**Background**

Our 1U network switch is cooled by three fan modules in its rear. It keeps running on two while a technician changes the third. We need this hot-swap fan module: a fan with a plug that mates blind at its inner end and a face for the hand at its outer end.

**Goals**

- Draw air out of the switch and carry off 70 W at a 15 K rise.
- Change by hand, without tools. Release takes at most 12 N wherever the fingers lie, and pushing home at most 40 N.
- Withstand a 50 N pull, latched or released, and 200 swaps.
- Show the switch's status lamp at the upper rear corner.
- Report speed, presence, serial number and air direction.

**Constraints**

- Slot: guides 40.4 mm apart both ways, ending 48 mm out from the header's stop face. The mouth beyond is 42.2 mm wide and 43 mm high. Each side wall has an opening 8 mm wide, its outer edge 64.7 mm from the stop face.
- Header, centred 13.7 mm below the slot's axis: 2 x 4 pins, 0.64 mm square at 3.0 mm pitch, entering 7.5 mm; two 2.5 mm guide pins, 17.4 mm apart. All eight pins are equally long and assigned. Ground must make first, presence last.
- Lamp: 4 mm out from the stop face, 16 mm to one side, 11 mm below the axis.
- Supply 12 V, at most 10 W.
- Length at most 120 mm, mass 90 g.
- Outlet screen: no opening over 6 mm, no gap over 20 mm in its earth joint to the slot.
- Air to 60 °C; plastics to UL 94 V-0.
- 500,000 a year. A mid-priced product; cost counts at every step.
- We have moulding, pressing, machining, die casting, board assembly, winding and cable shops, with suppliers for plating, heat treatment, rubber, motors, fasteners and printing.

## Design

Positions are from the fan's inlet face, along the air's way, unless stated.

**What the slot and the heat ask for**

1. **Airflow.** At 60 °C, 70 W and 15 K need 70 / (1.06 x 1005 x 15) = 0.0044 m³/s, or 0.26 m³/min. I order a motor for a fan of 0.65 m³/min free flow and 400 Pa blocked, at 17,000 rpm and 8 W.

2. **One 40 x 40 x 28 mm fan.** It is the largest standard square that passes the 40.4 mm guides. Two fans in line would give more pressure, but add 28 mm to a 107 mm module and draw 16 W. Both limits fail.

3. **A straight stack.** Plug, fan, collar, screen and bezel follow one another. Three long screws run from the plug side through the fan's corner holes into the bezel and clamp everything. The fourth corner stays free for light.

**Moving the air**

4. **Five blades, three struts.** No two blades pass struts together. Each blade spans 62°, so five cover 310° and the impeller leaves a straight-pull mould. Tip clearance is 0.4 to 0.6 mm. Frame and impeller are PBT-GF30, stiff enough when warm to keep that gap. An aluminium frame would weigh about 1.7 times as much against the 90 g limit.

5. **Room behind the fan.** The collar holds the screen about 6 mm behind the frame, so that air spreads before it meets the webs. The duct also opens into the corners from the struts onward.

**Latching by hand while the switch runs**

6. **Steel leaves, not plastic arms.** A PC-ABS arm as stiff as a 0.61 mm steel spring must be about 4.4 times as thick, 2.7 mm. At the 10 N or so of a full pinch it sees 10 x 37.4 / (6.5 x 2.7² / 6) = 47 MPa, close to the plastic's yield and too much for repeated use at 60 °C. A pivoted lever needs a pin and a coil spring on each side. I use one leaf a side, in 420 stainless hardened to 46 HRC.

7. **Leaf shape.** The foot is screwed to a post in the bezel. A spring 6.5 mm wide rises along the screen, turns outward into a 14.4 mm blade with a pressed catch, and ends in a tongue for the handle. The catch engages about 0.8 mm. Guide play of 0.2 mm makes that 0.6 to 1.0 mm, and a full pinch draws the catch in by an estimated 1.5 mm. Its foot stops 0.8 mm short of the opening's edge, because the catch also moves outward as it swings in.

8. **Handles that stop on a centre grip.** An estimated 10 N in the middle of the finger dish brings the handle onto the grip after 15°. The spring then sees 10 x 37.4 / (6.5 x 0.61² / 6) = 930 MPa, about 71% of yield. With the handles pinched, the line of pull passes within 1 mm of the post's centre and adds almost no bending there. The grip also takes the thumb when the module is pushed home.

9. **Handle joint.** A moulded barb snaps into the tongue's eye. The tongue holds the clip down a little, which leaves the barb about 0.42 mm deep in the eye. At 25 N a side it bears 25 / (3.8 x 0.42) = 16 MPa.

**Closing the hole in the chassis**

10. **Screen in two pieces.** A 0.46 mm steel honeycomb, nickel-plated, keeps fingers out and is 43% open. A 0.1 mm shield in 301 spring steel carries ten earthing fingers. One sheet cannot be both stiff and springy. A conductive gasket would be rubbed at every swap; the fingers slope 9° and slide in. Free, they stand 44.6 mm high and 43.6 mm wide, and the mouth presses them to 43 and 42.2 mm.

**Mating blind**

11. **Plug.** Funnels 4.2 mm wide catch the 2.5 mm guide pins up to 0.8 mm off centre. The signal pins then meet flat forked contacts in phosphor bronze. Three contact lengths in 1 mm steps give ground first and presence last.

12. **Board.** A small FR4 board, clamped between housing and frame, joins contacts to motor leads and has room for a fuse and the serial memory, which the program does not draw.

**Bringing the lamp to the rear**

13. **Light pipe.** A lamp in the module would need a contact, and all eight are assigned. A clear PC rod, 3 mm thick, runs through the free corner hole, bends at 12.5 mm radius and widens to 4.4 mm over the switch's lamp. Common clear PC is not V-0 at 1.1 mm, the thickness of the pipe's lugs, so I order a clear grade that is listed V-0 there. It may cost more and dim the lamp.

**Making 500,000 a year**

- Frame: injection moulded with four side slides for grooves and lead channels.
- Impeller and collar: straight-pull moulds, with draft on walls and bores.
- Bezel, handles: PC-ABS, moulded. Two slides clear the room between the grip's arms; one forms the handle's tongue slot.
- Connector housing: PBT-GF30, moulded, with one slide for the light pipe's tab.
- Light pipe: polished mould parted in the plane of the bend, gated at the foot's rim.
- Honeycomb, shield, contacts: stamped. The honeycomb's 0.7 mm webs are 1.5 thicknesses; the shield's bends are 6 thicknesses in radius.
- Leaves: formed soft, then hardened.
- Labels: die-cut from white-coated polyimide film, listed V-0. Common polyester film would be cheaper, but is not V-0.
- Bought: motor with leads, three M2 x 4 motor screws, two 2.2 x 8 and three 2.9 x 45 thread-forming screws.

**Order of assembly**

1. Bond the impeller to the motor's can, cure, and balance with putty.
2. Put the motor into the frame, leads first; drive its screws and lay the leads along the wide strut. Set the collar on.
3. Lay leaves, shield and honeycomb on the bezel. Drive the leaf screws, snap on the handles, and set this front on the collar.
4. Press the contacts into the housing, add the board and solder.
5. Solder the leads, seat the plug, lay the leads in their channel, and drive the long screws.
6. Feed the light pipe through its corner and swing its foot into the tab.
7. Test speed, current, latch and light; apply the labels.

**Check against the brief**

- 70 W at 15 K: to be tested; estimate 80 W.
- Tool-free change: met.
- Release at most 12 N: missed near the bezel, by estimate. I estimate 6 to 7 N in mid-dish and 9 to 11 N at its inner end, which is a thin margin. At 52 mm it takes 6 x 37.4 / 17.1 = 13 N or more, so the spring must be softened, or a guard added that keeps fingers in the dish. Then to be tested.
- Push at most 40 N: to be tested; estimate 32 N.
- 50 N pull: to be tested. The handle barbs should hold about 85 N each.
- 200 swaps: to be tested, chiefly the leaf's spring.
- Lamp at the upper corner: met; brightness to be tested.
- Speed, presence, serial number, air direction: missed so far. The eight contacts are there, but the board's circuit and memory are still to be designed: the tracks from each pin as the switch assigns it, the fuse's rating, and the memory's type and what it holds.
- Slot, header and lamp positions: met as drawn, with 40.0 mm in 40.4 mm guides, the plug 13.7 mm below the axis and the pipe's foot 4 mm out. The collar, higher than the guides' gap, starts 0.2 mm past their end; that needs a tolerance sum.
- Ground first, presence last: met in length, 2 mm apart; the buyer has yet to say which pins these are.
- 12 V, 10 W: met, 8 W.
- Length 120 mm: met, 107 mm.
- Mass 90 g: not shown yet; estimate 80 g, 28 g of it the motor. The drawn volumes must be summed and the motor weighed.
- Openings 6 mm: met, 5.0 mm across corners.
- Earth gaps 20 mm: met; the longest is 17.0 mm, where each leaf passes.
- 60 °C: to be tested.
- V-0: open. The PBT-GF30 and PC-ABS are V-0 grades, and so are the light pipe's clear PC and the labels' polyimide. The grades ordered must be listed at the collar's 1.1 mm ribs and the housing's 0.7 mm walls between contacts.
- Cost: not costed.

**Trade-offs I accept, and what stays open**

- A 40 N squeeze brings the edge where the spring flares close to yield, by estimate. Open: its stress over 200 swaps must be worked out, and the flare's radius enlarged if it yields.
- The board covers about a quarter of the fan's inlet ring, and its solder joints stand in the air.
- The latched module has nearly 1 mm of end play, held only by friction. The shortest contact still overlaps its pin by 2 mm.
- The prong that holds the light pipe strains about 1.5% when it snaps, high for glass-filled PBT, so it is meant to be opened once. Open: the prong should become longer or thinner before tooling.

design.py (build123d, millimetres) builds the pieces and their assembly, and ends with product, the parts list, where each made piece names the folder of its shop programs. Its other words: bodies: what moves as one, the first standing still; joins: how the copies of a body hold; joints: a tree, each at 0 in the pose drawn; flexible: thin and springy; stops: copies that meet at the end of a range; cables: drawn only; order: each copy with the way it comes from, and how far; show: about six seconds of the product at work; stands: false if it is held, hung or bolted down; mounted: what a wall, door or bench holds; part_of: the larger machine; limbs: a latch, tab or flap that bends as part of its piece; yearly: how many are made in a year; spec: the ratings, loads, sizes and flows of such a product; turn: leaves its place by turning; tools: tool points with their payload. Part 1 of 2:

FILE: design.py
import math

from build123d import *


# The module lies on its side. x runs with the air from the fan's inlet face, +y is the module's top,
# and the latches face +z and -z. Pieces are built about the fan's axis.
AXIS_HEIGHT = 22
DRAFT = 0.6
NIP = 0.15  # vent and board stand this far proud of their seats, so that the long screws clamp them

# Fan frame: standard fan 40, holes 32 apart
FAN, FAN_DEPTH, FAN_PITCH, FAN_HOLE = 40, 28, 32, 3.5
CORNER = FAN_PITCH / 2
CORNER_R = FAN / 2 - CORNER
FLANGE, COLUMN_R, BAND, BAND_STEP, BAND_RIB = 3.8, 3.7, 17.6, 0.15, 6.5
DUCT_R, FLARE_X, FLARE_R = 20.2, 17.5, 24
BORE_R, MOUTH_R, INLET_LEAD, DIFFUSER_R = 18.8, 19.05, 0.3, 22
STRUT_X, STRUT, LEAD_STRUT, STRUT_ANGLE = 22.5, 2, 4.6, 60
BASE_R, BASE_WALL = 11.4, 1.5
CHANNEL_SIDE, CHANNEL_Y, CHANNEL_FLOOR, CHANNEL_R = 8.7, 15.4, 17.9, 2.65
KEEPER_X, KEEPER_LENGTH, KEEPER_Y, KEEPER_T = 7.8, 6, 13.3, 0.9  # the tab over the lead channel
LIP, SLIT_Y, SLIT, LEAD_SLOT = 2.4, 10, 1.4, 2.4
CORE_PIN, CORE_DEPTH, CORE_PIN_AT = 2, 2.9, (17.7, 11.8)
CORE_PINS = [(a * y, b * z) for a in (1, -1) for b in (1, -1) for y, z in (CORE_PIN_AT, CORE_PIN_AT[::-1]) if y > z or a != b]

# Motor and impeller. The hub slides onto the can and is bonded; the rotor is then balanced to G6.3 with putty at nose and rim
MOTOR_D, CAN_D, CAN_X, MOTOR_PCD, MOTOR_SCREW, MOTOR_THREAD, LEAD_EXIT_R = 20, 19.6, 3.8, 13, 2, 3.4, 8.3
MOTOR_SEAT = FAN_DEPTH - BASE_WALL
SLOT_STARTS = (BORE_R - 0.6, LEAD_EXIT_R - LEAD_SLOT / 2)  # the far lead slot runs along its strut and opens behind the motor, where the leads come out
HUB_R, HUB_WALL, HUB_X, HUB_END, HUB_NOSE_R, HUB_DRAFT, GLUE_GAP = 11.2, 1.3, 2.2, 21.5, 1.5, 1, 0.1
HUB_RIBS, HUB_RIB, HUB_PLAY = 5, 0.6, 0.04  # ribs with straight crests centre the hub along the can
PUTTY_POCKETS, PUTTY_AT, PUTTY_POCKET, PUTTY_DEPTH, PUTTY_RING_R, PUTTY_RING = 10, 7.6, (2.4, 3), 0.7, 10.35, 2
BLADES, BLADE_SPAN, BLADE_X, BLADE_RISE, CAMBER, TIP_R = 5, 62, 6.3, 13.5, 0.3, 18.4
BLADE_START, BLADE_ROOT_T, BLADE_TIP_T = 5, 2.3, 1.6
AEROFOIL = [0.4, 0.9, 1, 1, 1, 0.95, 0.9, 0.85, 0.8, 0.7, 0.6]  # shares of the thickness, from nose to tail

# Collar, vent and shield
COLLAR_HEIGHT, COLLAR_DEPTH, COLLAR_PARTING, COLLAR_WALL = 40.6, 6.5, 3, 1.6
BOSS_R, SCREW_CLEAR, RIB, RIB_PITCH = 2.9, 3.4, 1.1, 11
SPIGOT_X, SPIGOT_Y, SPUR_X, SPUR_Y, SPUR = 26.6, 13, 25.8, 10.3, 1  # the collar's spigots in the frame's lead channels
LOCATE_PLAY = 0.05
PEG_D, PEG_LENGTH, PEG_BOSS, PEGS = 1.6, 2.6, 1.9, [(10.5, 16.9), (-10.5, -16.9)]  # the bezel's pegs in shield, vent and collar
SHIELD_X = FAN_DEPTH + COLLAR_DEPTH
VENT, VENT_T, CELL, CELL_PITCH, CELL_Y = 37.8, 0.46, 4.3, 5, 4.2
WINDOW, WINDOW_Z, WINDOW_CUT = 36.2, 15.3, 8.9
SHIELD_T, SHIELD_BEND = 0.1, 0.6
DIMPLE_D, DIMPLE_H, DIMPLES = 1.8, 0.1, [(y, z) for y in (1.9, -1.9) for z in (18.2, -18.2)]  # the leaves press on these at rest
FINGER, FINGER_EDGE, FINGER_R = 11.6, 0.2, 1.7
FINGER_CREST, FINGER_TIP, FINGER_FLARE, FINGER_TUCK = 43.6, 45.4, 9, 20

# Bezel and centre grip
BEZEL_X = SHIELD_X + SHIELD_T
BEZEL_WIDTH, BEZEL_WALL, BEZEL_FLOOR = 39.6, 1.5, 2
BEZEL_FRONT, BEZEL_BROW, BEZEL_R, NOTCH = 49.8, 46, 5, 16
BEZEL_EDGE, LENS_BOSS_D, LENS_BOSS_END = 0.6, 5.4, 50.2
BOSS_END, PILOT, PILOT_END = 47.5, 2.4, 46.3
POST, POST_Z, POST_PILOT = 5.2, 3.7, 1.8  # a post for each leaf's foot
GRIP_ROOT, GRIP_WALL, GRIP_KNEE, GRIP_END, GRIP_WEB, GRIP_NOSE = 16.3, 1.9, 70, 83.5, 1.2, 3.5
GRIP_FOOT_W, GRIP_W, GRIP_NOSE_W, GRIP_NOSE_R = 19.6, 13.6, 12.4, 1.5

# Latch leaf: a pinch of 6 N frees its catch, and 10 N draws it in by 1.5. The switch guides the frame within 0.2, and its slot's
# mouth is 42.2 wide; each catch stands 0.8 into an opening of 8 in the wall, whose edge lies 0.8 past the catch's foot
LEAF_W, LEAF_X, LEAF_Z = 14.4, BEZEL_X, 20.6
LEAF_T, LEAF_BEND = 0.61, 0.95
SPRING_W, FOOT_Z, RISER_Z, RISER_R, LEAF_HOLE, SWING = 6.5, 0.4, 18.2, 3.5, 2.3, 0.75  # the spring stands on the shield's face and is screwed to it
JOGGLE_X, JOGGLE, JOGGLE_ANGLE = 44.5, 1.8, 60
CATCH_X, CATCH_LENGTH, CATCH_W, CATCH_H, CATCH_R, CATCH_FLANK = 43.2, 3.8, 7.4, 1.4, 3.5, 31
SHOULDER_X, TONGUE_W, TONGUE_END, TONGUE_LEAD, EYE_LENGTH, EYE_W, EYE_R = 45.9, 9.4, 55.4, 0.8, 1.5, 4.3, 0.4
PINCH, LEAF_ROOT = 15, (38.2, 16)  # degrees that a pinched handle turns until it meets the grip, and the point that it turns about
SEAT_W, SPRING_SLOT = LEAF_W + 0.5, SPRING_W + 1.2  # the bezel's room for the blade, and for the spring where it flares
POST_X, POSTS = LEAF_X + LEAF_T, [(0, POST_Z), (0, -POST_Z)]

# Handle
HANDLE_LINE = [(46.3, 20), (56.5, 20), (72, 17.9), (86.8, 17.6)]  # the outer face, x and z
HANDLE_X, HANDLE_END = HANDLE_LINE[0][0], HANDLE_LINE[-1][0]
HANDLE_T, HANDLE_WALL, HANDLE_BLEND, HANDLE_EDGE, HANDLE_TIP_W, HANDLE_TIP_R = 3.4, 1.9, 10, 1.2, 13.6, 2.2
PORT_X, PORT_END = 49.3, 53.2  # the window
SLOT_PLAY, HEEL_X, CLIP_X, CLIP_W, CLIP_GAP = 0.05, 41.8, 44.2, 5, 1  # the slot's floor runs back under the leaf, and a clip is cut free in it
BARB, BARB_W, BARB_PLAY, CLIP_PRESS = 0.6, 3.8, 0.1, 0.1  # the clip snaps into the tongue's eye and presses the tongue against the roof
STOP_Y, STOP_Z = 9.3, 17.9  # lugs under the bezel's cheeks stop a handle that is forced outward
SLOT_TOP = LEAF_Z - JOGGLE
SLOT_FLOOR, HANDLE_UNDER = SLOT_TOP - LEAF_T - SLOT_PLAY, HANDLE_LINE[0][1] - HANDLE_T
DISH_X, DISH_END, DISH_W, DISH_SLOPE, DISH_FLOOR, DISH_HOLE = 59.8, 84.8, 8.8, 0.9, 1.2, 2.2
DISH_Z, DISH_ANGLE = 17.6, 4.5  # the floor's height where it begins, and its fall; flat for its label
DISH = Plane.XY.moved(Pos(DISH_X, 0, DISH_Z) * Rot(0, DISH_ANGLE, 0))

# Light pipe
PIPE_D, PIPE_TIP, PIPE_BEND_X, PIPE_BEND_R = 3, 50.7, -3, 12.5
PIPE_FOOT_D, PIPE_FOOT_X, PIPE_FLARE_Y, PIPE_FOOT_Y = 4.4, -16.2, -7.5, -10.4
LUG, LUG_REACH, HOOK_REACH = 1.1, 3.7, 3

# Connector: for the switch's 2 x 4 square pins of 0.64 at 3.0, which enter 7.5, and its two guide pins of 2.5. Two dowels place it
# on the frame, and the module floats in its guides by the rest. Ground makes first and module-present last
PLUG_X, PLUG_ROOT, PLUG_Y, PLUG_H, PLUG_W = -20.2, -9.7, -13.7, 6.2, 23.4
KEY_X, KEY_Y, KEY_Z = -19.4, -19, 8.6
BOX_W, BOX_TOP, BOX_WALL, GUSSET_X, GUSSET_Y = 25.8, PLUG_Y + PLUG_H / 2, 1.2, -3.5, -8.4
SKIRT_X, SKIRT_Y, SKIRT_WALL, SKIRT_INSET = -6.2, -12.4, 0.9, 0.1
EAR_X, EAR_Y = -2.3, -12.9
DOWEL_D, DOWEL_LENGTH, DOWELS = 1.92, 1.8, [(-CORE_PIN_AT[0], way * CORE_PIN_AT[1]) for way in (1, -1)]  # in the frame's cored corners
TAB_X, TAB_FRONT, TAB_Y, TAB_T, TAB_STEP, TAB_Z, TAB_HOLE = -10.6, -19.7, -9, 1.3, 1.4, 10.4, 4.7
TAB_END, TAB_BARB, TAB_SLIT, TAB_SLIT_R = 19.1, 0.6, 1, 0.4  # the tab is a fork, and the pipe's foot snaps into it from the side
PIN_PITCH, PIN_ENTRY, PIN_FUNNEL, PIN_ROOM, PLUG_FACE, CAVITY, GUIDE_Z, GUIDE_D = 3, 0.9, 2.2, 1.35, 1.4, (0.65, 2.3), 8.7, 2.85
GUIDES = [(PLUG_Y, GUIDE_Z), (PLUG_Y, -GUIDE_Z)]
PINS = [(PLUG_Y + row * PIN_PITCH, column * PIN_PITCH) for column in (-1.5, -0.5, 0.5, 1.5) for row in (0.5, -0.5)]
GROUND_PIN, SENSE_PIN, STAGGER = PINS[1], PINS[4], 1
OTHER_PINS = [pin for pin in PINS if pin not in (GROUND_PIN, SENSE_PIN)]
CONTACT_T, CONTACT_W, CONTACT_BARBS, CONTACT_STOP, STEM, TAIL, TAIL_OUT = 0.38, 2.2, 2.38, 2.6, 1.3, 0.6, 0.7
FORK, FORK_TIP, FORK_MOUTH, FORK_GAP, FORK_SLOT = 6.5, 1.6, 1.1, 0.4, 0.9  # the tines taper, and spread clear of the cavity's walls
BOARD_T, BOARD_TOP, BOARD_HALF, PIN_HOLE, LEAD_HOLE = 1, -10.4, 18.8, 1, 0.7
LEAD_D, LEAD_PADS = 0.8, [(PINS[0][0] - k * PIN_PITCH / 2, z) for k, z in enumerate([-9.6] * 3 + [-7])]  # their solder joints stand in the fan's inlet

# Labels and screws
LABEL_T, LABEL_STEM, LABEL_BAR, LABEL_X, LABEL_END = 0.1, 6.4, 26.4, 8, 33.6
OVAL_LENGTH, OVAL_W, LABEL_PLAY = 24.5, 8, 0.3
SCREW_D, SCREW_LENGTH, LEAF_SCREW, LEAF_SCREW_LENGTH, MOTOR_SCREW_LENGTH = 2.9, 45, 2.2, 8, 4
CORNERS = [(y, z) for y in (CORNER, -CORNER) for z in (CORNER, -CORNER)]  # the first takes the light pipe
MOTOR_HOLES = PolarLocations(MOTOR_PCD / 2, 3, STRUT_ANGLE).local_locations
SIDES = [Rot(0, 0, 0), Rot(180, 0, 0)]


def tan(degrees):
    return math.tan(math.radians(degrees))


def across(x):
    """The plane square to the fan's axis at x; a sketch on it is in y and z."""
    return Plane.YZ.offset(x)


def span(u0, u1, v0, v1, mode=Mode.ADD):
    """A rectangle by its four sides."""
    with Locations(((u0 + u1) / 2, (v0 + v1) / 2)):
        Rectangle(abs(u1 - u0), abs(v1 - v0), mode=mode)


def block(x0, x1, y0, y1, z0, z1, mode=Mode.ADD):
    """A box by its six faces."""
    with Locations(((x0 + x1) / 2, (y0 + y1) / 2, (z0 + z1) / 2)):
        return Box(abs(x1 - x0), abs(y1 - y0), abs(z1 - z0), mode=mode)


def strip(line, thickness, bend, width):
    """Bent strip along a middle line in x and z, centred on y = 0."""
    with BuildPart() as bent:
        with BuildSketch(Plane.XZ):
            with BuildLine():
                FilletPolyline(*line, radius=bend + thickness / 2)
            trace(line_width=thickness)
        extrude(amount=width / 2, both=True)
    return bent.part


def lead_channel():
    """The room for the leads along one corner of the frame, with the slit by which they are laid in."""
    with BuildPart() as room:
        with BuildSketch(across(FLANGE)):
            span(CHANNEL_SIDE, CHANNEL_Y, CHANNEL_FLOOR, FAN)
            with Locations(CORNERS[0]):
                Circle(CHANNEL_R, mode=Mode.SUBTRACT)
        extrude(amount=FAN_DEPTH - FLANGE)
        block(LIP, FLANGE, CHANNEL_SIDE, KEEPER_Y, CHANNEL_FLOOR, FAN)
        block(0, LIP, SLIT_Y - SLIT / 2, SLIT_Y + SLIT / 2, CHANNEL_FLOOR, FAN)
    return room.part


def lead_tunnel():
    """The way through the inlet flange and under the keeper."""
    with BuildPart() as tunnel:
        with BuildSketch(Plane.YZ):
            span(CHANNEL_SIDE - 0.2, KEEPER_Y + 0.2, CORNER - 0.2, FAN / 2 - KEEPER_T + 0.05)
            Circle(DUCT_R - 0.2, mode=Mode.SUBTRACT)
            with Locations(CORNERS[0]):
                Circle(CHANNEL_R + 0.05, mode=Mode.SUBTRACT)
        extrude(amount=KEEPER_X + KEEPER_LENGTH, taper=DRAFT)
    return tunnel.part


def lead_slot(start):
    """The slot in the outlet face through which leads reach a channel."""
    with BuildPart() as slot:
        with BuildSketch(across(FAN_DEPTH).rotated((STRUT_ANGLE, 0, 0))):
            span(start, FLARE_R, -LEAD_SLOT / 2, LEAD_SLOT / 2)
        extrude(amount=-FLANGE, taper=DRAFT)
        split(bisect_by=Plane.XY.offset(CHANNEL_FLOOR), keep=Keep.BOTTOM)
    return slot.part


def corner_blocks():
    """Takes the solid round the four corner holes out of a sketch of the air's way."""
    with GridLocations(FAN, FAN, 2, 2):
        RectangleRounded(2 * (CORNER_R + BOSS_R), 2 * (CORNER_R + BOSS_R), BOSS_R, mode=Mode.SUBTRACT)


def diffuser():
    """The duct's outlet opens into the corners, clear of columns and lead channels."""
    with BuildPart() as room:
        with BuildSketch(across(FAN_DEPTH)):
            Rectangle(2 * MOUTH_R - 0.2, 2 * MOUTH_R - 0.2)
            corner_blocks()
            for way in (1, -1):
                span(way * BAND_RIB, way * FAN, way * CORNER, way * FAN, Mode.SUBTRACT)
        extrude(amount=STRUT_X - FAN_DEPTH, taper=3)
        with BuildSketch():
            Polygon((STRUT_X, 0), (FAN_DEPTH, 0), (FAN_DEPTH, DIFFUSER_R), (STRUT_X, BORE_R - 0.1), align=None)
        revolve(axis=Axis.X, mode=Mode.INTERSECT)
    return room.part


def make_fan_frame():
    with BuildPart() as frame:
        with BuildSketch(Plane.YZ):
            RectangleRounded(FAN_PITCH + 2 * COLUMN_R, FAN_PITCH + 2 * COLUMN_R, COLUMN_R)
        extrude(amount=FAN_DEPTH)
        with BuildSketch():  # the grooves between duct and columns
            Polygon((FLANGE + 0.2, DUCT_R), (FLARE_X, DUCT_R), (FAN_DEPTH - FLANGE, FLARE_R), (FAN_DEPTH - FLANGE, FAN), (FLANGE - 0.6, FAN), align=None)
        grooves = revolve(axis=Axis.X, mode=Mode.SUBTRACT)
        with BuildSketch(Plane.YZ):
            Rectangle(FAN - 2 * BAND_STEP, BAND)
            Rectangle(BAND, FAN - 2 * BAND_STEP)
            for way in (1, -1):  # a rib along each lead channel
                span(way * BAND_RIB, way * BAND / 2, 0, way * FAN / 2)
            with Locations(CORNERS):
                Circle(COLUMN_R)
        extrude(amount=FAN_DEPTH)
        dip = grooves & block(KEEPER_X + KEEPER_LENGTH, STRUT_X, BAND_RIB, BAND / 2, 0, FAN, Mode.PRIVATE)
        add([side * dip for side in SIDES], mode=Mode.SUBTRACT)  # past the keeper each rib gives way to the duct's round
        block(LABEL_X, FAN_DEPTH, -LABEL_STEM / 2, LABEL_STEM / 2, 0, FAN / 2)  # the label's land
        with BuildSketch(Plane.YZ, across(FAN_DEPTH - FLANGE)):
            RectangleRounded(FAN, FAN, CORNER_R)
        extrude(amount=FLANGE)
        with BuildSketch():
            Polygon((0, 0), (FAN_DEPTH, 0), (FAN_DEPTH, MOUTH_R), (STRUT_X, BORE_R), (2 * INLET_LEAD, MOUTH_R), (0, MOUTH_R + INLET_LEAD), align=None)
        revolve(axis=Axis.X, mode=Mode.SUBTRACT)
        add(diffuser(), mode=Mode.SUBTRACT)
        with BuildSketch(across(STRUT_X)):  # the motor's base on three struts, the wide one for the leads
            Circle(BASE_R)
            for place, width in zip(PolarLocations(FLARE_R / 2, 3, STRUT_ANGLE + 180).local_locations, (LEAD_STRUT, STRUT, STRUT)):
                with Locations(place):
                    Rectangle(FLARE_R, width)
            Rectangle(2 * MOUTH_R + 0.6, 2 * MOUTH_R + 0.6, mode=Mode.INTERSECT)
        extrude(amount=FAN_DEPTH - STRUT_X, taper=1)
        with BuildSketch(across(MOTOR_SEAT)):
            Circle(MOTOR_D / 2 + 0.1)
        extrude(amount=STRUT_X - MOTOR_SEAT, taper=-1, mode=Mode.SUBTRACT)
        with BuildSketch(Plane.YZ):
            with Locations(MOTOR_HOLES):
                Circle(MOTOR_SCREW / 2 + 0.15)
        extrude(amount=FAN_DEPTH, mode=Mode.SUBTRACT)
        for x, way in ((0, 1), (FAN_DEPTH, -1)):
            with BuildSketch(across(x)):
                with Locations(CORNERS):
                    Circle(FAN_HOLE / 2 + 0.07)
            extrude(amount=way * FAN_DEPTH / 2, taper=DRAFT, mode=Mode.SUBTRACT)
        with BuildSketch(Plane.YZ):  # cored corners
            with Locations(CORE_PINS):
                Circle(CORE_PIN / 2)
        extrude(amount=CORE_DEPTH, taper=1, mode=Mode.SUBTRACT)
        for side, start in zip(SIDES, SLOT_STARTS):  # the leads use the far channel
            add(side * lead_channel(), mode=Mode.SUBTRACT)
            with Locations(side):  # the keeper that holds the leads down
                block(KEEPER_X, KEEPER_X + KEEPER_LENGTH, CHANNEL_SIDE, KEEPER_Y, CHANNEL_FLOOR, FAN / 2)
            add([side * lead_tunnel(), side * lead_slot(start)], mode=Mode.SUBTRACT)
    return frame.part


def blade_rows():
    """A blade's radial sections: the plane of each, the x of its middle, and its share of the thickness."""
    rows = [(k / (len(AEROFOIL) - 1), full) for k, full in enumerate(AEROFOIL)]
    return [(Plane.XY.rotated((BLADE_SPAN * s, 0, 0)), BLADE_X + BLADE_RISE * s * (1 - CAMBER + CAMBER * s), full) for s, full in rows]


def make_impeller():
    root, bore, ring_x = HUB_R - HUB_WALL / 2, CAN_D / 2 + GLUE_GAP, HUB_END - PUTTY_RING
    with BuildPart() as blade:
        for plane, x, full in blade_rows():
            thick, thin = full * BLADE_ROOT_T / 2, full * BLADE_TIP_T / 2
            with BuildSketch(plane):
                Polygon((x - thick, root), (x + thick, root), (x + thin, TIP_R), (x - thin, TIP_R), align=None)
        loft()
    with BuildPart() as pad:  # behind each blade the hub's draft runs the other way
        for plane, x, _ in blade_rows():
            with BuildSketch(plane):
                Polygon((x, root - 0.1), (HUB_END, root - 0.1), (HUB_END, HUB_R + 0.05), (x, HUB_R + 0.05 + (HUB_END - x) * tan(HUB_DRAFT)), align=None)
        loft()
    with BuildPart() as rib:
        for x, width in ((CAN_X, HUB_RIB), (ring_x, HUB_RIB / 2)):
            with BuildSketch(across(x)):
                span((CAN_D + HUB_PLAY) / 2, root, -width / 2, width / 2)
        loft()
    with BuildPart() as impeller:
        with BuildSketch() as hub:
            Polygon((HUB_X, 0), (CAN_X, 0), (CAN_X, bore), (ring_x, bore + (ring_x - CAN_X) * tan(HUB_DRAFT)), (ring_x, PUTTY_RING_R - 0.05),
                    (HUB_END, PUTTY_RING_R), (HUB_END, HUB_R), (HUB_X, HUB_R - (HUB_END - HUB_X) * tan(HUB_DRAFT)), align=None)
            fillet(hub.vertices().group_by(Axis.X)[0].sort_by(Axis.Y)[-1], HUB_NOSE_R)
        revolve(axis=Axis.X)
        add([rib.part.rotate(Axis.X, k * 360 / HUB_RIBS) for k in range(HUB_RIBS)])
        with BuildSketch(across(HUB_X)):
            with PolarLocations(PUTTY_AT, PUTTY_POCKETS):
                RectangleRounded(*PUTTY_POCKET, 0.6)
        extrude(amount=PUTTY_DEPTH, taper=3, mode=Mode.SUBTRACT)
        for k in range(BLADES):
            add([piece.part.rotate(Axis.X, BLADE_START + k * 360 / BLADES) for piece in (pad, blade)])
    return impeller.part


def make_motor_stator():
    with BuildPart() as stator:
        with BuildSketch():
            span(STRUT_X, MOTOR_SEAT, 0, MOTOR_D / 2)  # base with the driver
            span(CAN_X + 3, STRUT_X, 1.55, CAN_D / 2 - 2)  # windings round the bearing tube
        revolve(axis=Axis.X)
        with BuildSketch(across(MOTOR_SEAT)):
            with Locations(MOTOR_HOLES):
                Circle(MOTOR_SCREW / 2)
        extrude(amount=-MOTOR_THREAD, mode=Mode.SUBTRACT)
    return stator.part


def make_motor_rotor():
    with BuildPart() as rotor:
        with BuildSketch():
            span(CAN_X, STRUT_X - 0.5, 0, CAN_D / 2)
            span(CAN_X + 2, STRUT_X, 1.5, CAN_D / 2 - 1.6, Mode.SUBTRACT)  # between shaft and magnet
        revolve(axis=Axis.X)
        chamfer(rotor.edges().group_by(Axis.X)[0], 0.4)
    return rotor.part

def make_collar():
    with BuildPart() as collar:
        with BuildSketch(across(FAN_DEPTH + COLLAR_PARTING)) as outline:
            RectangleRounded(COLLAR_HEIGHT, FAN, CORNER_R)
        extrude(amount=-COLLAR_PARTING, taper=1)
        extrude(outline.sketch, amount=COLLAR_DEPTH - COLLAR_PARTING - NIP, taper=1)
        with BuildSketch(across(FAN_DEPTH)) as plenum:
            Rectangle(COLLAR_HEIGHT - 2 * COLLAR_WALL, FAN - 2 * COLLAR_WALL)
            corner_blocks()
            with Locations([(math.copysign(FAN / 2, y), math.copysign(FAN / 2, z)) for y, z in PEGS]):
                RectangleRounded(*[FAN + 2 * PEG_BOSS - 2 * at for at in PEGS[0]], PEG_BOSS, mode=Mode.SUBTRACT)
            with GridLocations(RIB_PITCH, FAN, 2, 2):  # ribs that take the thumb's push behind the grip's roots
                Rectangle(RIB, FAN - 2 * WINDOW_Z, mode=Mode.SUBTRACT)
            fillet(plenum.vertices().filter_by(lambda v: max(abs(v.X), abs(v.Y)) > CORNER + 2), COLLAR_WALL / 2)
        extrude(amount=COLLAR_DEPTH, taper=DRAFT, mode=Mode.SUBTRACT)
        with BuildSketch(across(SHIELD_X)):  # the vent's seat
            RectangleRounded(VENT + 0.3, VENT + 0.3, VENT / 2 - CORNER + 0.15)
        extrude(amount=-VENT_T, mode=Mode.SUBTRACT)
        with BuildSketch(across(FAN_DEPTH)):
            with Locations(CORNERS):
                Circle(SCREW_CLEAR / 2)
        extrude(amount=COLLAR_DEPTH, taper=DRAFT, mode=Mode.SUBTRACT)
        with BuildSketch(across(SHIELD_X - VENT_T)):
            with Locations(PEGS):
                Circle(PEG_D / 2 + LOCATE_PLAY)
        extrude(amount=-COLLAR_DEPTH, taper=-DRAFT, mode=Mode.SUBTRACT)
        side, floor = CHANNEL_SIDE + LOCATE_PLAY, CHANNEL_FLOOR + LOCATE_PLAY
        with Locations(SIDES):
            block(SPIGOT_X, FAN_DEPTH, side, SPIGOT_Y, floor, FAN / 2 - 0.1)
        block(SPUR_X, SPIGOT_X, SPUR_Y - SPUR / 2, SPUR_Y + SPUR / 2, floor, floor + SPUR)
    return collar.part


def air_window():
    """The octagon through which the air leaves, between the roots of the grip."""
    with BuildSketch() as window:
        Rectangle(WINDOW, WINDOW)
        chamfer(window.vertices(), WINDOW_CUT)
        Rectangle(WINDOW, 2 * WINDOW_Z, mode=Mode.INTERSECT)
    return window.sketch


def side_windows():
    """The air's window in vent and shield, parted by the strap that the leaves stand on."""
    return air_window() - Rectangle(SPRING_W, FAN)


def screen_holes():
    """The holes that vent and shield share: for the long screws and the light pipe, the pegs, and the leaves' screws."""
    return [(at, d) for places, d in ((CORNERS, SCREW_CLEAR), (PEGS, PEG_D + 0.2), (POSTS, LEAF_HOLE + 0.1)) for at in places]


def make_vent():
    grid = [(way * (CELL_Y + row * CELL_PITCH * math.sqrt(3) / 2), (k + row % 2 / 2) * CELL_PITCH) for way in (1, -1) for row in range(4) for k in range(-3, 4)]
    with BuildSketch() as cells:
        with Locations(grid):
            RegularPolygon(CELL / 2, 6, major_radius=False)
        add(side_windows(), mode=Mode.INTERSECT)
    with BuildPart() as vent:
        with BuildSketch(Plane.YZ):
            RectangleRounded(VENT, VENT, VENT / 2 - CORNER)
            add([cell for cell in cells.faces() if cell.area > CELL**2 / 6], mode=Mode.SUBTRACT)
            for at, d in screen_holes():
                with Locations(at):
                    Circle(d / 2, mode=Mode.SUBTRACT)
        extrude(amount=VENT_T)
    return vent.part


def finger_line():
    """A finger's middle line in x and z, from the edge of the shield's plate."""
    x = SHIELD_X + SHIELD_T / 2
    root = (SHIELD_BEND + SHIELD_T / 2) * tan(45 - FINGER_FLARE / 2)
    crest = root + (FINGER_CREST - x) * tan(FINGER_FLARE)
    return [(x, -1), (x, root), (FINGER_CREST, crest), (FINGER_TIP, crest - (FINGER_TIP - FINGER_CREST) * tan(FINGER_TUCK))]


def finger_rows():
    """For each side of the shield: its turn about x, its distance from the axis, and where its fingers lie."""
    latch_side, top = (size / 2 - FINGER_EDGE - FINGER / 2 for size in (COLLAR_HEIGHT, BEZEL_WIDTH))
    return [(turn, COLLAR_HEIGHT / 2, (-top, 0, top)) if turn % 180 else (turn, BEZEL_WIDTH / 2, (-latch_side, latch_side)) for turn in (0, 90, 180, 270)]


def make_shield():
    with BuildPart() as finger:
        add(strip(finger_line(), SHIELD_T, SHIELD_BEND, FINGER))
        with BuildSketch(Plane.XY.offset(-2)) as plan:
            span(SHIELD_X - 1, FINGER_TIP + 0.05, -FINGER / 2, FINGER / 2)
            fillet(plan.vertices().group_by(Axis.X)[-1], FINGER_R)
        extrude(amount=6, mode=Mode.INTERSECT)
    with BuildPart() as shield:
        with BuildSketch(across(SHIELD_X)):
            Rectangle(COLLAR_HEIGHT - 2 * FINGER_EDGE, BEZEL_WIDTH - 2 * FINGER_EDGE)
            add(side_windows(), mode=Mode.SUBTRACT)
        extrude(amount=SHIELD_T)
        add([Rot(turn, 0, 0) * Pos(0, place, edge) * finger.part for turn, edge, places in finger_rows() for place in places])
        with BuildSketch(across(SHIELD_X)):
            for at, d in screen_holes():
                with Locations(at):
                    Circle(d / 2)
        extrude(amount=SHIELD_T, mode=Mode.SUBTRACT)
        for x, mode in ((BEZEL_X, Mode.ADD), (SHIELD_X, Mode.SUBTRACT)):
            with BuildSketch(across(x)):
                with Locations(DIMPLES):
                    Circle(DIMPLE_D / 2 + DIMPLE_H)
            extrude(amount=DIMPLE_H, taper=45, mode=mode)
    return shield.part


def pinched_handle(x):
    """The z of a handle's inner face at x, when it is pinched; the grip meets it there."""
    a, b = (Vector(u - LEAF_ROOT[0], v - HANDLE_T - LEAF_ROOT[1]).rotate(Axis.Z, -PINCH) + Vector(*LEAF_ROOT) for u, v in HANDLE_LINE[-2:])
    return a.Y + (x - a.X) * (b.Y - a.Y) / (b.X - a.X)


def grip_wedge(wall, reach=GRIP_FOOT_W):
    """The centre grip seen from above, as a solid; with a wall, the room between its arms, which opens to top and bottom."""
    end = GRIP_END - GRIP_NOSE * wall / GRIP_WALL
    line = [(BEZEL_X, GRIP_ROOT - wall), (GRIP_KNEE, pinched_handle(GRIP_KNEE) - wall), (end, pinched_handle(end) - wall)]
    with BuildPart() as wedge:
        with BuildSketch(Plane.XZ) as plan:
            Polygon(*[(x, -z) for x, z in line], *line[::-1], align=None)
            fillet(plan.vertices().group_by(Axis.X)[-1], GRIP_NOSE_R - wall / 2)
        extrude(amount=reach, both=True, taper=-DRAFT if wall else 0)
    return wedge.part


def grip_body():
    line = [(BEZEL_X, GRIP_FOOT_W / 2), (BEZEL_BROW, GRIP_FOOT_W / 2 - 0.2), (BEZEL_FRONT, GRIP_W / 2), (GRIP_END, GRIP_NOSE_W / 2)]
    with BuildPart() as grip:
        with BuildSketch() as side:
            Polygon(*[(x, -y) for x, y in line], *line[::-1], align=None)
            fillet(side.vertices().group_by(Axis.X)[-1], GRIP_NOSE_R)
        extrude(amount=FAN / 2, both=True)
        add(grip_wedge(0), mode=Mode.INTERSECT)
    return grip.part


def make_bezel():
    floor = BEZEL_X + BEZEL_FLOOR
    with BuildPart() as bezel:
        with BuildSketch(across(BEZEL_X)):
            RectangleRounded(COLLAR_HEIGHT, BEZEL_WIDTH, CORNER_R)
        extrude(amount=BEZEL_FRONT - BEZEL_X, taper=DRAFT)
        with BuildSketch() as cheeks:
            span(BEZEL_X, BEZEL_FRONT, -COLLAR_HEIGHT / 2, COLLAR_HEIGHT / 2)
            fillet(cheeks.vertices().group_by(Axis.X)[-1], BEZEL_R)
        extrude(amount=FAN, both=True, mode=Mode.INTERSECT)
        with BuildSketch(across(floor)):
            RectangleRounded(COLLAR_HEIGHT - 2 * BEZEL_WALL - 0.4, BEZEL_WIDTH - 2 * BEZEL_WALL - 0.4, CORNER_R - BEZEL_WALL)
            Rectangle(NOTCH, FAN + 2)
        extrude(amount=BEZEL_FRONT - floor, taper=-DRAFT, mode=Mode.SUBTRACT)
        block(BEZEL_BROW, BEZEL_FRONT, -FAN, FAN, -CORNER - 1, CORNER + 1, Mode.SUBTRACT)
        fillet([e for e in bezel.edges() if abs(e.center().Z) > BEZEL_WIDTH / 2 - 0.3 and abs(e.center().Y) < NOTCH / 2 + 0.3 and e.center().X > floor + 1], BEZEL_EDGE)
        with BuildSketch(across(floor)):  # bosses
            with Locations(CORNERS):
                Circle(BOSS_R + 0.3)
        extrude(amount=BOSS_END - floor, taper=DRAFT)
        with BuildPart() as lens_boss:  # round the status light
            with BuildSketch(across(BOSS_END)):
                with Locations(CORNERS[0]):
                    Circle(LENS_BOSS_D / 2)
            extrude(amount=LENS_BOSS_END - BOSS_END, taper=DRAFT)
            fillet(lens_boss.edges().sort_by(Axis.X)[-1], BEZEL_EDGE)
        with BuildSketch(across(BEZEL_X)):
            add(air_window())
        extrude(amount=BEZEL_FLOOR, mode=Mode.SUBTRACT)
        with BuildSketch(across(floor)):  # ribs that tie the cheeks to the grip
            with GridLocations(NOTCH + BEZEL_WALL + 0.1, 1, 2, 1):
                Rectangle(BEZEL_WALL - 0.1, BEZEL_WIDTH - BEZEL_WALL)
        ribs = extrude(amount=BEZEL_BROW - 0.5 - floor, taper=DRAFT, mode=Mode.PRIVATE)
        add([ribs - grip_wedge(GRIP_WALL / 2), grip_body() - grip_wedge(GRIP_WALL)])
        with BuildSketch(across(POST_X + SWING)):  # a web between the grip's arms takes the pinch and carries the posts
            Rectangle(GRIP_WEB, FAN)
        web = extrude(amount=GRIP_END - POST_X, taper=-DRAFT, mode=Mode.PRIVATE)
        add(web & grip_wedge(GRIP_WALL / 2))
        with Locations(SIDES):  # room for blade and spring to swing in
            block(BEZEL_X, floor, -SEAT_W / 2, SEAT_W / 2, GRIP_ROOT, FAN, Mode.SUBTRACT)
            block(BEZEL_X, POST_X + SWING, -SPRING_SLOT / 2, SPRING_SLOT / 2, 0, FAN, Mode.SUBTRACT)
        with BuildSketch(across(POST_X)):
            with Locations(POSTS):
                RectangleRounded(POST, POST, 1)
        extrude(amount=BEZEL_BROW - POST_X, taper=-DRAFT)
        with BuildSketch(across(POST_X)):
            with Locations(POSTS):
                Circle(POST_PILOT / 2)
        extrude(amount=LEAF_SCREW_LENGTH + 0.3, taper=DRAFT, mode=Mode.SUBTRACT)
        with BuildSketch(across(BEZEL_X)):
            with Locations(PEGS):
                Circle(PEG_D / 2)
        extrude(amount=-PEG_LENGTH, taper=DRAFT)
        with BuildSketch(across(BEZEL_X)):
            with Locations(CORNERS[1:]):
                Circle(PILOT / 2)
        extrude(amount=PILOT_END - BEZEL_X, taper=DRAFT, mode=Mode.SUBTRACT)
        with BuildSketch(across(BEZEL_X)):
            with Locations(CORNERS[0]):
                Circle(PIPE_D / 2 + 0.25)
        extrude(amount=LENS_BOSS_END - BEZEL_X, taper=DRAFT, mode=Mode.SUBTRACT)
    return bezel.part


def leaf_line():
    """A leaf's middle line in x and z: foot and spring, blade, joggle, tongue."""
    riser, z = LEAF_X + LEAF_T / 2, LEAF_Z - LEAF_T / 2
    return [(riser, FOOT_Z), (riser, z), (JOGGLE_X, z), (JOGGLE_X + JOGGLE / tan(JOGGLE_ANGLE), z - JOGGLE), (TONGUE_END, z - JOGGLE)]


def catch_hood(inset):
    """The catch: a lanced hood with a round, rising ridge, which ends square to that ridge; inset gives the room under it."""
    ridge = Plane((CATCH_X, 0, LEAF_Z + CATCH_H), (0, 1, 0), (CATCH_LENGTH, 0, CATCH_H))
    lance = CATCH_X + CATCH_H**2 / CATCH_LENGTH
    peak = (CATCH_R - inset) / math.cos(math.radians(CATCH_FLANK)) - CATCH_R
    eaves = peak - CATCH_W * tan(CATCH_FLANK)
    with BuildPart() as hood:
        with BuildSketch(ridge) as section:
            Polygon((-CATCH_W, eaves), (CATCH_W, eaves), (0, peak), align=None)
            fillet(section.vertices().sort_by(Axis.Y)[-1], CATCH_R - inset)
        extrude(amount=-2 * CATCH_LENGTH, both=bool(inset))
        block(CATCH_X - 2 * CATCH_LENGTH, lance, -LEAF_W, LEAF_W, LEAF_Z - LEAF_T, LEAF_Z + 2 * CATCH_H, Mode.INTERSECT)
    return hood.part


def make_latch_leaf():
    with BuildPart() as leaf:
        add(strip(leaf_line(), LEAF_T, LEAF_BEND, LEAF_W))
        with BuildSketch() as plan:
            span(LEAF_X - 1, SHOULDER_X, -LEAF_W / 2, LEAF_W / 2)
            span(SHOULDER_X, TONGUE_END, -TONGUE_W / 2, TONGUE_W / 2)
            chamfer(plan.vertices().group_by(Axis.X)[-1], TONGUE_LEAD)
            fillet(plan.vertices().group_by(Axis.X)[1].sort_by(Axis.Y)[1:3], EYE_R)
            with Locations((PORT_END - EYE_LENGTH / 2, 0)):
                RectangleRounded(EYE_LENGTH, EYE_W, EYE_R, mode=Mode.SUBTRACT)
        extrude(amount=FAN, mode=Mode.INTERSECT)
        add(catch_hood(0))
        add(catch_hood(LEAF_T), mode=Mode.SUBTRACT)
        with BuildSketch(across(LEAF_X)) as waste:  # below the corner it narrows to the spring
            for way in (1, -1):
                span(way * SPRING_W / 2, way * LEAF_W, 0, RISER_Z)
            fillet(waste.vertices().group_by(Axis.Y)[-1], RISER_R)
            with Locations(POSTS[0]):
                Circle(LEAF_HOLE / 2)
        extrude(amount=LEAF_T, mode=Mode.SUBTRACT)
    return leaf.part


def under_handle(depth, reach=1):
    """All that lies deeper than this under a handle's outer face."""
    line = [(x, z - depth) for x, z in HANDLE_LINE]
    (x0, z0), (x1, z1) = line[-2:]
    first, last = (HANDLE_X - reach, line[0][1]), (x1 + reach, z1 + reach * (z1 - z0) / (x1 - x0))
    with BuildPart() as under:
        with BuildSketch(Plane.XZ):
            with BuildLine():
                FilletPolyline(first, *line[1:-1], last, radius=HANDLE_BLEND)
                Polyline(last, (last[0], -reach), (first[0], -reach), first)
            make_face()
        extrude(amount=LEAF_W / 2 + reach, both=True)
    return under.part


def make_handle():
    slot, slot_end, barb = TONGUE_W / 2 + SLOT_PLAY, TONGUE_END + BARB_PLAY, PORT_END - BARB_PLAY
    side = [(HANDLE_X, LEAF_W / 2), (HANDLE_LINE[1][0], LEAF_W / 2), (HANDLE_END, HANDLE_TIP_W / 2)]
    with BuildPart() as handle:
        with BuildSketch() as plan:
            Polygon(*[(x, -y) for x, y in side], *side[::-1], align=None)
            fillet(plan.vertices().group_by(Axis.X)[-1], HANDLE_TIP_R)
        extrude(amount=FAN)
        add(under_handle(0), mode=Mode.INTERSECT)
        fillet([e for e in handle.faces().filter_by(lambda f: f.normal_at().Z > 0.5).edges()
                if abs(e.center().Y) > HANDLE_TIP_W / 2 - HANDLE_TIP_R or e.center().X > HANDLE_END - 0.1], HANDLE_EDGE)
        add(under_handle(HANDLE_T), mode=Mode.SUBTRACT)
        with BuildSketch() as dish:  # the finger's dish
            span(DISH_X, DISH_END, -DISH_W / 2, DISH_W / 2)
            fillet(dish.vertices().group_by(Axis.X)[-1], 1)
            fillet(dish.vertices().group_by(Axis.X)[0], DISH_W / 2 - 0.2)
        add(extrude(amount=FAN, mode=Mode.PRIVATE).split(DISH), mode=Mode.SUBTRACT)
        chamfer([e for e in handle.edges(Select.NEW) if min(DISH.to_local_coords(e @ k).Z for k in (0, 1)) > DISH_SLOPE], DISH_SLOPE)
        with BuildSketch() as hollow:
            span(TONGUE_END, HANDLE_END - HANDLE_WALL, HANDLE_WALL - HANDLE_TIP_W / 2, HANDLE_TIP_W / 2 - HANDLE_WALL)
            fillet(hollow.vertices().group_by(Axis.X)[-1], 0.5)
        add(extrude(amount=FAN, mode=Mode.PRIVATE).split(DISH.offset(-DISH_FLOOR), Keep.BOTTOM), mode=Mode.SUBTRACT)
        with BuildSketch():
            for way in (1, -1):
                span(DISH_END - DISH_HOLE, DISH_END, way * (DISH_W / 2 - DISH_HOLE), way * DISH_W / 2)
            add(dish.sketch_local, mode=Mode.INTERSECT)
        extrude(amount=FAN, mode=Mode.SUBTRACT)
        block(HEEL_X, HANDLE_X, -LEAF_W / 2, LEAF_W / 2, HANDLE_UNDER, SLOT_FLOOR)
        block(HANDLE_X, PORT_X, -STOP_Y, STOP_Y, HANDLE_UNDER, STOP_Z)
        with BuildSketch(Plane.XZ):  # the tongue's slot and the window; beyond the barb the slot is open below, and its roof has a lead-in
            Polygon((HANDLE_X, SLOT_FLOOR), (barb, SLOT_FLOOR), (barb, 0), (slot_end, 0), (slot_end, SLOT_TOP), (PORT_END + 0.6, SLOT_TOP),
                    (PORT_END, SLOT_TOP + 0.25), (PORT_END, FAN), (PORT_X, FAN), (PORT_X, SLOT_TOP), (HANDLE_X, SLOT_TOP), align=None)
        extrude(amount=slot, both=True, mode=Mode.SUBTRACT)
        for way in (1, -1):
            block(CLIP_X, barb, way * CLIP_W / 2, way * (CLIP_W / 2 + CLIP_GAP), 0, SLOT_FLOOR, Mode.SUBTRACT)
        with BuildSketch(Plane.XZ):  # the clip's pad and barb
            pad = SLOT_FLOOR + SLOT_PLAY + CLIP_PRESS
            Polygon((PORT_X + 0.7, SLOT_FLOOR), (barb, SLOT_FLOOR), (barb, SLOT_FLOOR + BARB), (barb - 0.5, SLOT_FLOOR + BARB),
                    (PORT_END - EYE_LENGTH + 0.1, pad), (PORT_X + 1.4, pad), align=None)
        extrude(amount=BARB_W / 2, both=True)
    return handle.part


def make_light_pipe():
    knee = (PIPE_BEND_X - PIPE_BEND_R, CORNER - PIPE_BEND_R)
    level = lambda x, y: Plane((x, y, 0), (1, 0, 0), (0, 1, 0))
    with BuildPart() as pipe:
        with BuildSketch():
            span(PIPE_BEND_X, PIPE_TIP - PIPE_D / 2, CORNER, CORNER + PIPE_D / 2)
            with Locations((PIPE_TIP - PIPE_D / 2, CORNER)):
                Circle(PIPE_D / 2)
            span(PIPE_BEND_X, PIPE_TIP, CORNER - PIPE_D, CORNER, Mode.SUBTRACT)
        revolve(axis=Axis((0, CORNER, 0), (1, 0, 0)))
        with BuildSketch(across(PIPE_BEND_X)):
            with Locations((CORNER, 0)):
                Circle(PIPE_D / 2)
        revolve(axis=Axis((PIPE_BEND_X, knee[1], 0), (0, 0, 1)), revolution_arc=90)
        for plane, d in ((level(*knee), PIPE_D), (level(PIPE_FOOT_X, PIPE_FLARE_Y), PIPE_FOOT_D)):
            with BuildSketch(plane):
                Circle(d / 2)
        loft()
        with BuildSketch(level(PIPE_FOOT_X, PIPE_FLARE_Y)):
            Circle(PIPE_FOOT_D / 2)
        extrude(amount=PIPE_FOOT_Y - PIPE_FLARE_Y)
        for y, reach in ((TAB_Y + 0.05, LUG_REACH), (PIPE_FOOT_Y, -HOOK_REACH)):  # a lug over the tab, a hook under its lip
            with BuildSketch(level(PIPE_FOOT_X + reach / 2, y)):
                SlotOverall(abs(reach), LUG)
            extrude(amount=LUG)
    return pipe.part


def tab_underside():
    """The light pipe's tab from behind to its raised lip, in x and y."""
    low, step = TAB_Y - TAB_T - 0.2, PIPE_FOOT_X - 0.3
    return [(TAB_X, low), (step, low + 0.15), (step - TAB_STEP, low + TAB_STEP + 0.1), (TAB_FRONT, low + TAB_STEP + 0.15)]


def board_room():
    """The room in the connector housing for the board's parts and leads, open at the top."""
    with BuildPart() as room:
        with BuildSketch(across(-BOARD_T)):
            span(0.2 - BOARD_HALF, 0, BOX_WALL - BOX_W / 2, BOX_W / 2 - BOX_WALL)
            with Locations(DOWELS):
                Circle(DOWEL_D / 2 + 0.2, mode=Mode.SUBTRACT)
        extrude(amount=PLUG_ROOT + BOX_WALL + BOARD_T, taper=DRAFT)
    return room.part

def make_connector_housing():
    outside, inside = FAN / 2 - SKIRT_INSET, FAN / 2 - SKIRT_INSET - SKIRT_WALL
    with BuildPart() as housing:
        with BuildSketch(across(PLUG_ROOT)):
            with Locations((PLUG_Y, 0)):
                Rectangle(PLUG_H, PLUG_W)
        extrude(amount=PLUG_X - PLUG_ROOT, taper=DRAFT)
        chamfer(housing.edges().group_by(Axis.X)[0].sort_by(Axis.Y)[0], 0.7)
        with BuildSketch(across(PLUG_ROOT)):  # keys
            for z in (KEY_Z, -KEY_Z):
                span(KEY_Y, PLUG_Y - PLUG_H / 2 + 0.5, z - 0.7, z + 0.7)
        extrude(amount=KEY_X - PLUG_ROOT, taper=DRAFT)
        with BuildSketch(across(-BOARD_T)):  # the box over the board
            span(0.2 - outside, GUSSET_Y, -BOX_W / 2, BOX_W / 2)
        extrude(amount=PLUG_ROOT + BOARD_T, taper=DRAFT)
        with BuildSketch():
            Polygon((PLUG_ROOT, BOX_TOP), (GUSSET_X + BOX_TOP - GUSSET_Y, BOX_TOP + 0.1), (GUSSET_X, GUSSET_Y), (PLUG_ROOT, GUSSET_Y), align=None)
        extrude(amount=FAN, both=True, mode=Mode.SUBTRACT)
        with BuildPart():  # the skirt, with an ear and a pocket for each screw
            with BuildSketch(across(-NIP)):
                RectangleRounded(2 * outside, 2 * outside, outside - CORNER)
                span(SKIRT_Y, FAN, -FAN, FAN, Mode.SUBTRACT)
            extrude(amount=SKIRT_X + NIP, taper=DRAFT)
            with BuildSketch(across(EAR_X)):
                RectangleRounded(2 * inside - 0.2, 2 * inside - 0.2, inside - CORNER - 0.1)
            extrude(amount=SKIRT_X - EAR_X, taper=-DRAFT, mode=Mode.SUBTRACT)
            block(EAR_X, 0, EAR_Y, 0, 0.1 - inside, inside - 0.1, Mode.SUBTRACT)
            with BuildSketch(Plane.YZ):
                RectangleRounded(2 * inside, 2 * inside, inside - CORNER)
            extrude(amount=-BOARD_T, mode=Mode.SUBTRACT)
        add(board_room(), mode=Mode.SUBTRACT)
        with BuildSketch(across(-BOARD_T)):
            with Locations(DOWELS):
                Circle(DOWEL_D / 2)
        extrude(amount=BOARD_T + DOWEL_LENGTH, taper=DRAFT)
        with BuildPart():  # the tab
            with BuildSketch(Plane.XY.offset(TAB_Z)):
                under = tab_underside()
                Polygon(*under, (TAB_FRONT, TAB_Y + TAB_STEP), (under[2][0] + 0.5, TAB_Y + TAB_STEP), (under[1][0] + 0.5, TAB_Y), (TAB_X, TAB_Y), align=None)
            extrude(amount=TAB_END - TAB_Z, dir=(0, 0, 1))
            for end, top in ((TAB_X, TAB_Y), (under[2][0], TAB_Y + TAB_STEP)):  # its foot, which rises into the lip
                block(TAB_FRONT, end, PLUG_Y + 2.5, top, TAB_Z, PLUG_W / 2 - 0.15)
            with BuildSketch(Plane.XZ) as fork:  # a slit frees the prong that has the barb
                prong, seat = PIPE_FOOT_X - TAB_HOLE / 2, CORNER - TAB_HOLE / 2
                Polygon((prong, PLUG_W / 2), (prong + TAB_SLIT, PLUG_W / 2), (prong + TAB_SLIT, seat), (prong + TAB_HOLE, seat), (prong + TAB_HOLE, TAB_END),
                        (prong, TAB_END), (prong + TAB_BARB, CORNER + 1.6), (prong, CORNER + 0.6), align=None)
                fillet(fork.vertices().group_by(Axis.Y)[0], TAB_SLIT_R)
            extrude(amount=FAN, mode=Mode.SUBTRACT)
        with BuildSketch(across(PLUG_ROOT + BOX_WALL)):  # cavities for the contacts and the guide pins
            with Locations(PINS):
                Rectangle(*CAVITY)  # keeps the fork in line with its pin
                Rectangle(PIN_ROOM, PIN_ROOM)
            with Locations(GUIDES):
                Circle(GUIDE_D / 2 + 0.1)
        extrude(amount=PLUG_X + PLUG_FACE - PLUG_ROOT - BOX_WALL, taper=DRAFT, mode=Mode.SUBTRACT)
        with BuildSketch(across(PLUG_X)):
            with Locations(PINS):
                Rectangle(PIN_ENTRY, PIN_ENTRY)
            with Locations(GUIDES):
                Circle(GUIDE_D / 2 - 0.05)
        extrude(amount=PLUG_FACE, mode=Mode.SUBTRACT)
        with BuildSketch(across(PLUG_X)):  # funnels
            with Locations(PINS):
                Rectangle(PIN_FUNNEL, PIN_FUNNEL)
            with Locations(GUIDES):
                Circle(GUIDE_D / 2 + 0.7)
        extrude(amount=1.1, taper=35, mode=Mode.SUBTRACT)
        with BuildSketch(Plane.YZ):
            with Locations(CORNERS[2:]):
                Circle(SCREW_CLEAR / 2)
        extrude(amount=EAR_X, mode=Mode.SUBTRACT)
    return housing.part


def contact_outline(rank):
    """A pointed tail for the board, a stem, a stop and barbs at the cavity's mouth, and a fork that grips a square pin; rank 0 meets its pin first."""
    mouth, tip = PLUG_ROOT + BOX_WALL, PLUG_X + PLUG_FACE + 0.3 + rank * STAGGER
    widths = [(TAIL_OUT, TAIL / 2), (TAIL_OUT - 0.5, TAIL), (-BOARD_T, TAIL), (-BOARD_T, STEM), (mouth + 1.4, STEM), (mouth + 0.8, CONTACT_STOP),
              (mouth, CONTACT_STOP), (mouth, CONTACT_W - 0.2), (mouth - 0.5, CONTACT_W - 0.2), (mouth - 0.5, CONTACT_BARBS), (mouth - 1.2, CONTACT_W),
              (tip + FORK, CONTACT_W), (tip, FORK_TIP), (tip, FORK_MOUTH), (tip + 0.8, FORK_GAP), (tip + 1.6, FORK_SLOT), (tip + FORK, FORK_SLOT)]
    return [(x, w / 2) for x, w in widths] + [(x, -w / 2) for x, w in widths[::-1]]


def make_contact(rank=1):
    with BuildPart() as contact:
        with BuildSketch(Plane.XZ):
            Polygon(*contact_outline(rank), align=None)
        extrude(amount=CONTACT_T / 2, both=True)
    return contact.part


def make_ground_contact():
    return make_contact(0)


def make_sense_contact():
    return make_contact(2)


def make_identity_board():
    """It lies with its parts toward the connector: its x is the module's z, its y the module's y."""
    with BuildPart() as board:
        with BuildSketch() as outline:
            RectangleRounded(2 * BOARD_HALF, 2 * BOARD_HALF, BOARD_HALF - CORNER)
            span(-FAN, FAN, EAR_Y, FAN, Mode.SUBTRACT)
            span(-BOX_W / 2, BOX_W / 2, EAR_Y, BOARD_TOP)
            fillet(outline.vertices().filter_by_position(Axis.Y, EAR_Y - 0.1, 0), 1)
            with Locations([(z, y - 1) for y, z in DOWELS]):
                SlotCenterToCenter(2, DOWEL_D + 0.2, rotation=90, mode=Mode.SUBTRACT)
            for places, d in ((CORNERS[2:], SCREW_CLEAR), (PINS, PIN_HOLE), (LEAD_PADS, LEAD_HOLE)):
                with Locations([(z, y) for y, z in places]):
                    Circle(d / 2, mode=Mode.SUBTRACT)
        extrude(amount=BOARD_T)
    return board.part


def make_body_label():
    with BuildPart() as label:
        with BuildSketch() as outline:
            span(LABEL_X, LABEL_END, -LABEL_STEM / 2, LABEL_STEM / 2)
            span(LABEL_END - LABEL_STEM, LABEL_END, -LABEL_BAR / 2, LABEL_BAR / 2)
            fillet(outline.vertices(), 0.5)
        extrude(amount=LABEL_T)
    return label.part


def make_handle_label():
    with BuildPart() as label:
        with BuildSketch():
            with Locations((LABEL_PLAY + OVAL_LENGTH / 2, 0)):
                SlotOverall(OVAL_LENGTH, OVAL_W)
        extrude(amount=LABEL_T)
    return label.part


def make_screw(d, length, head, height, tip):
    """A pan head screw with a cross recess."""
    with BuildPart() as screw:
        with BuildSketch(Plane.XZ) as half:
            Polygon((0, -length), (d / 2 - tip / 2, -length), (d / 2, -length + tip), (d / 2, 0), (head / 2, 0), (head / 2, height), (0, height), align=None)
            fillet(half.vertices().group_by(Axis.X)[-1].sort_by(Axis.Y)[-1], height / 2)
        revolve(axis=Axis.Z)
        with BuildSketch(Plane.XY.offset(height)):
            Rectangle(head / 2, d / 4)
            Rectangle(d / 4, head / 2)
        extrude(amount=-height * 0.6, mode=Mode.SUBTRACT)
    return screw.part


def lead(k, colour):
    """One motor lead: out of the motor's back, along the wide strut, back along the far channel, and over the gusset to its pad."""
    out, layer = Vector(0, -1, 0).rotate(Axis.X, STRUT_ANGLE), (k % 2 - 0.5) * (LEAD_D + 0.1)
    beside = out.cross(Vector(1, 0, 0)) * (k // 2 - 0.5) * (LEAD_D + 0.1)
    in_slot = lambda x, r: Vector(x + layer, 0, 0) + beside + out * r
    y, z = -BAND / 2 - (k + 1) * (LEAD_D + 0.03), -CHANNEL_FLOOR - 0.6
    pad = Vector(-BOARD_T, *LEAD_PADS[k])
    way = [(in_slot(MOTOR_SEAT - layer, LEAD_EXIT_R - layer), (1, 0, 0)), (in_slot(MOTOR_SEAT + 1, MOTOR_D / 2), out), (in_slot(SPIGOT_X - 1.2, DUCT_R + 0.8), out),
           ((FAN_DEPTH - FLANGE - 1, y, z), (-1, 0, 0)), ((-0.2, y, z), (-1, 0, 0)), ((-1.6 - 0.85 * k, GUSSET_Y + LEAD_D + 0.2, -BOX_W / 2), (0, 0, 1)),
           (pad + Vector(-1.5 - 0.9 * k, 1.2, 0), (0, -1, 0)), (pad, (1, 0, 0))]
    return {"d": LEAD_D, "finish": f"{colour} plastic", "through": [["module", list(Vector(at) + Vector(0, 0, AXIS_HEIGHT)), list(to)] for at, to in way]}


if __name__ == "__main__":
    axis = Pos(0, 0, AXIS_HEIGHT)
    leaf, handle, contact = make_latch_leaf(), make_handle(), make_contact()
    long_screw = make_screw(SCREW_D, SCREW_LENGTH, 5.5, 2.4, 2.3)
    leaf_screw = make_screw(LEAF_SCREW, LEAF_SCREW_LENGTH, 4.2, 1.8, 1.8)
    motor_screw = make_screw(MOTOR_SCREW, MOTOR_SCREW_LENGTH, 4, 1.6, 0.3)
    assembly = Compound(children=[
        axis * make_fan_frame(),  # Fan frame-1
        axis * make_motor_stator(),  # Fan motor stator-1
        axis * make_motor_rotor(),  # Fan motor rotor-1
        axis * make_impeller(),  # Impeller-1
        *[axis * across(FAN_DEPTH).location * place * motor_screw for place in MOTOR_HOLES],  # Motor screw
        axis * make_collar(),  # Collar-1
        axis * Pos(SHIELD_X - VENT_T, 0, 0) * make_vent(),  # Vent-1
        axis * make_shield(),  # EMI shield-1
        axis * make_bezel(),  # Bezel-1
        *[axis * side * leaf for side in SIDES],  # Latch leaf
        *[axis * Pos(SHIELD_X - VENT_T, y, z) * Rot(0, -90, 0) * leaf_screw for y, z in POSTS],  # Leaf screw
        *[axis * side * handle for side in SIDES],  # Handle
        axis * Pos(0, 0, CORNER) * make_light_pipe(),  # Light pipe-1
        axis * make_connector_housing(),  # Connector housing-1
        axis * Rot(0, -90, 0) * make_identity_board(),  # Identity board-1
        axis * Pos(0, *GROUND_PIN) * make_ground_contact(),  # Ground contact-1
        *[axis * Pos(0, y, z) * contact for y, z in OTHER_PINS],  # Contact
        axis * Pos(0, *SENSE_PIN) * make_sense_contact(),  # Sense contact-1
        *[axis * Pos(EAR_X if y < 0 else 0, y, z) * Rot(0, -90, 0) * long_screw for y, z in CORNERS[1:]],  # Long screw
        axis * Pos(0, 0, FAN / 2) * make_body_label(),  # Body label-1
        axis * DISH.location * make_handle_label(),  # Handle label-1
    ])

MOTOR = "brushless fan motor 12 V 8 W 17000 rpm, ball bearings, PWM and tachometer, for a fan 40 x 28 of 23 CFM 400 Pa"  # built to order
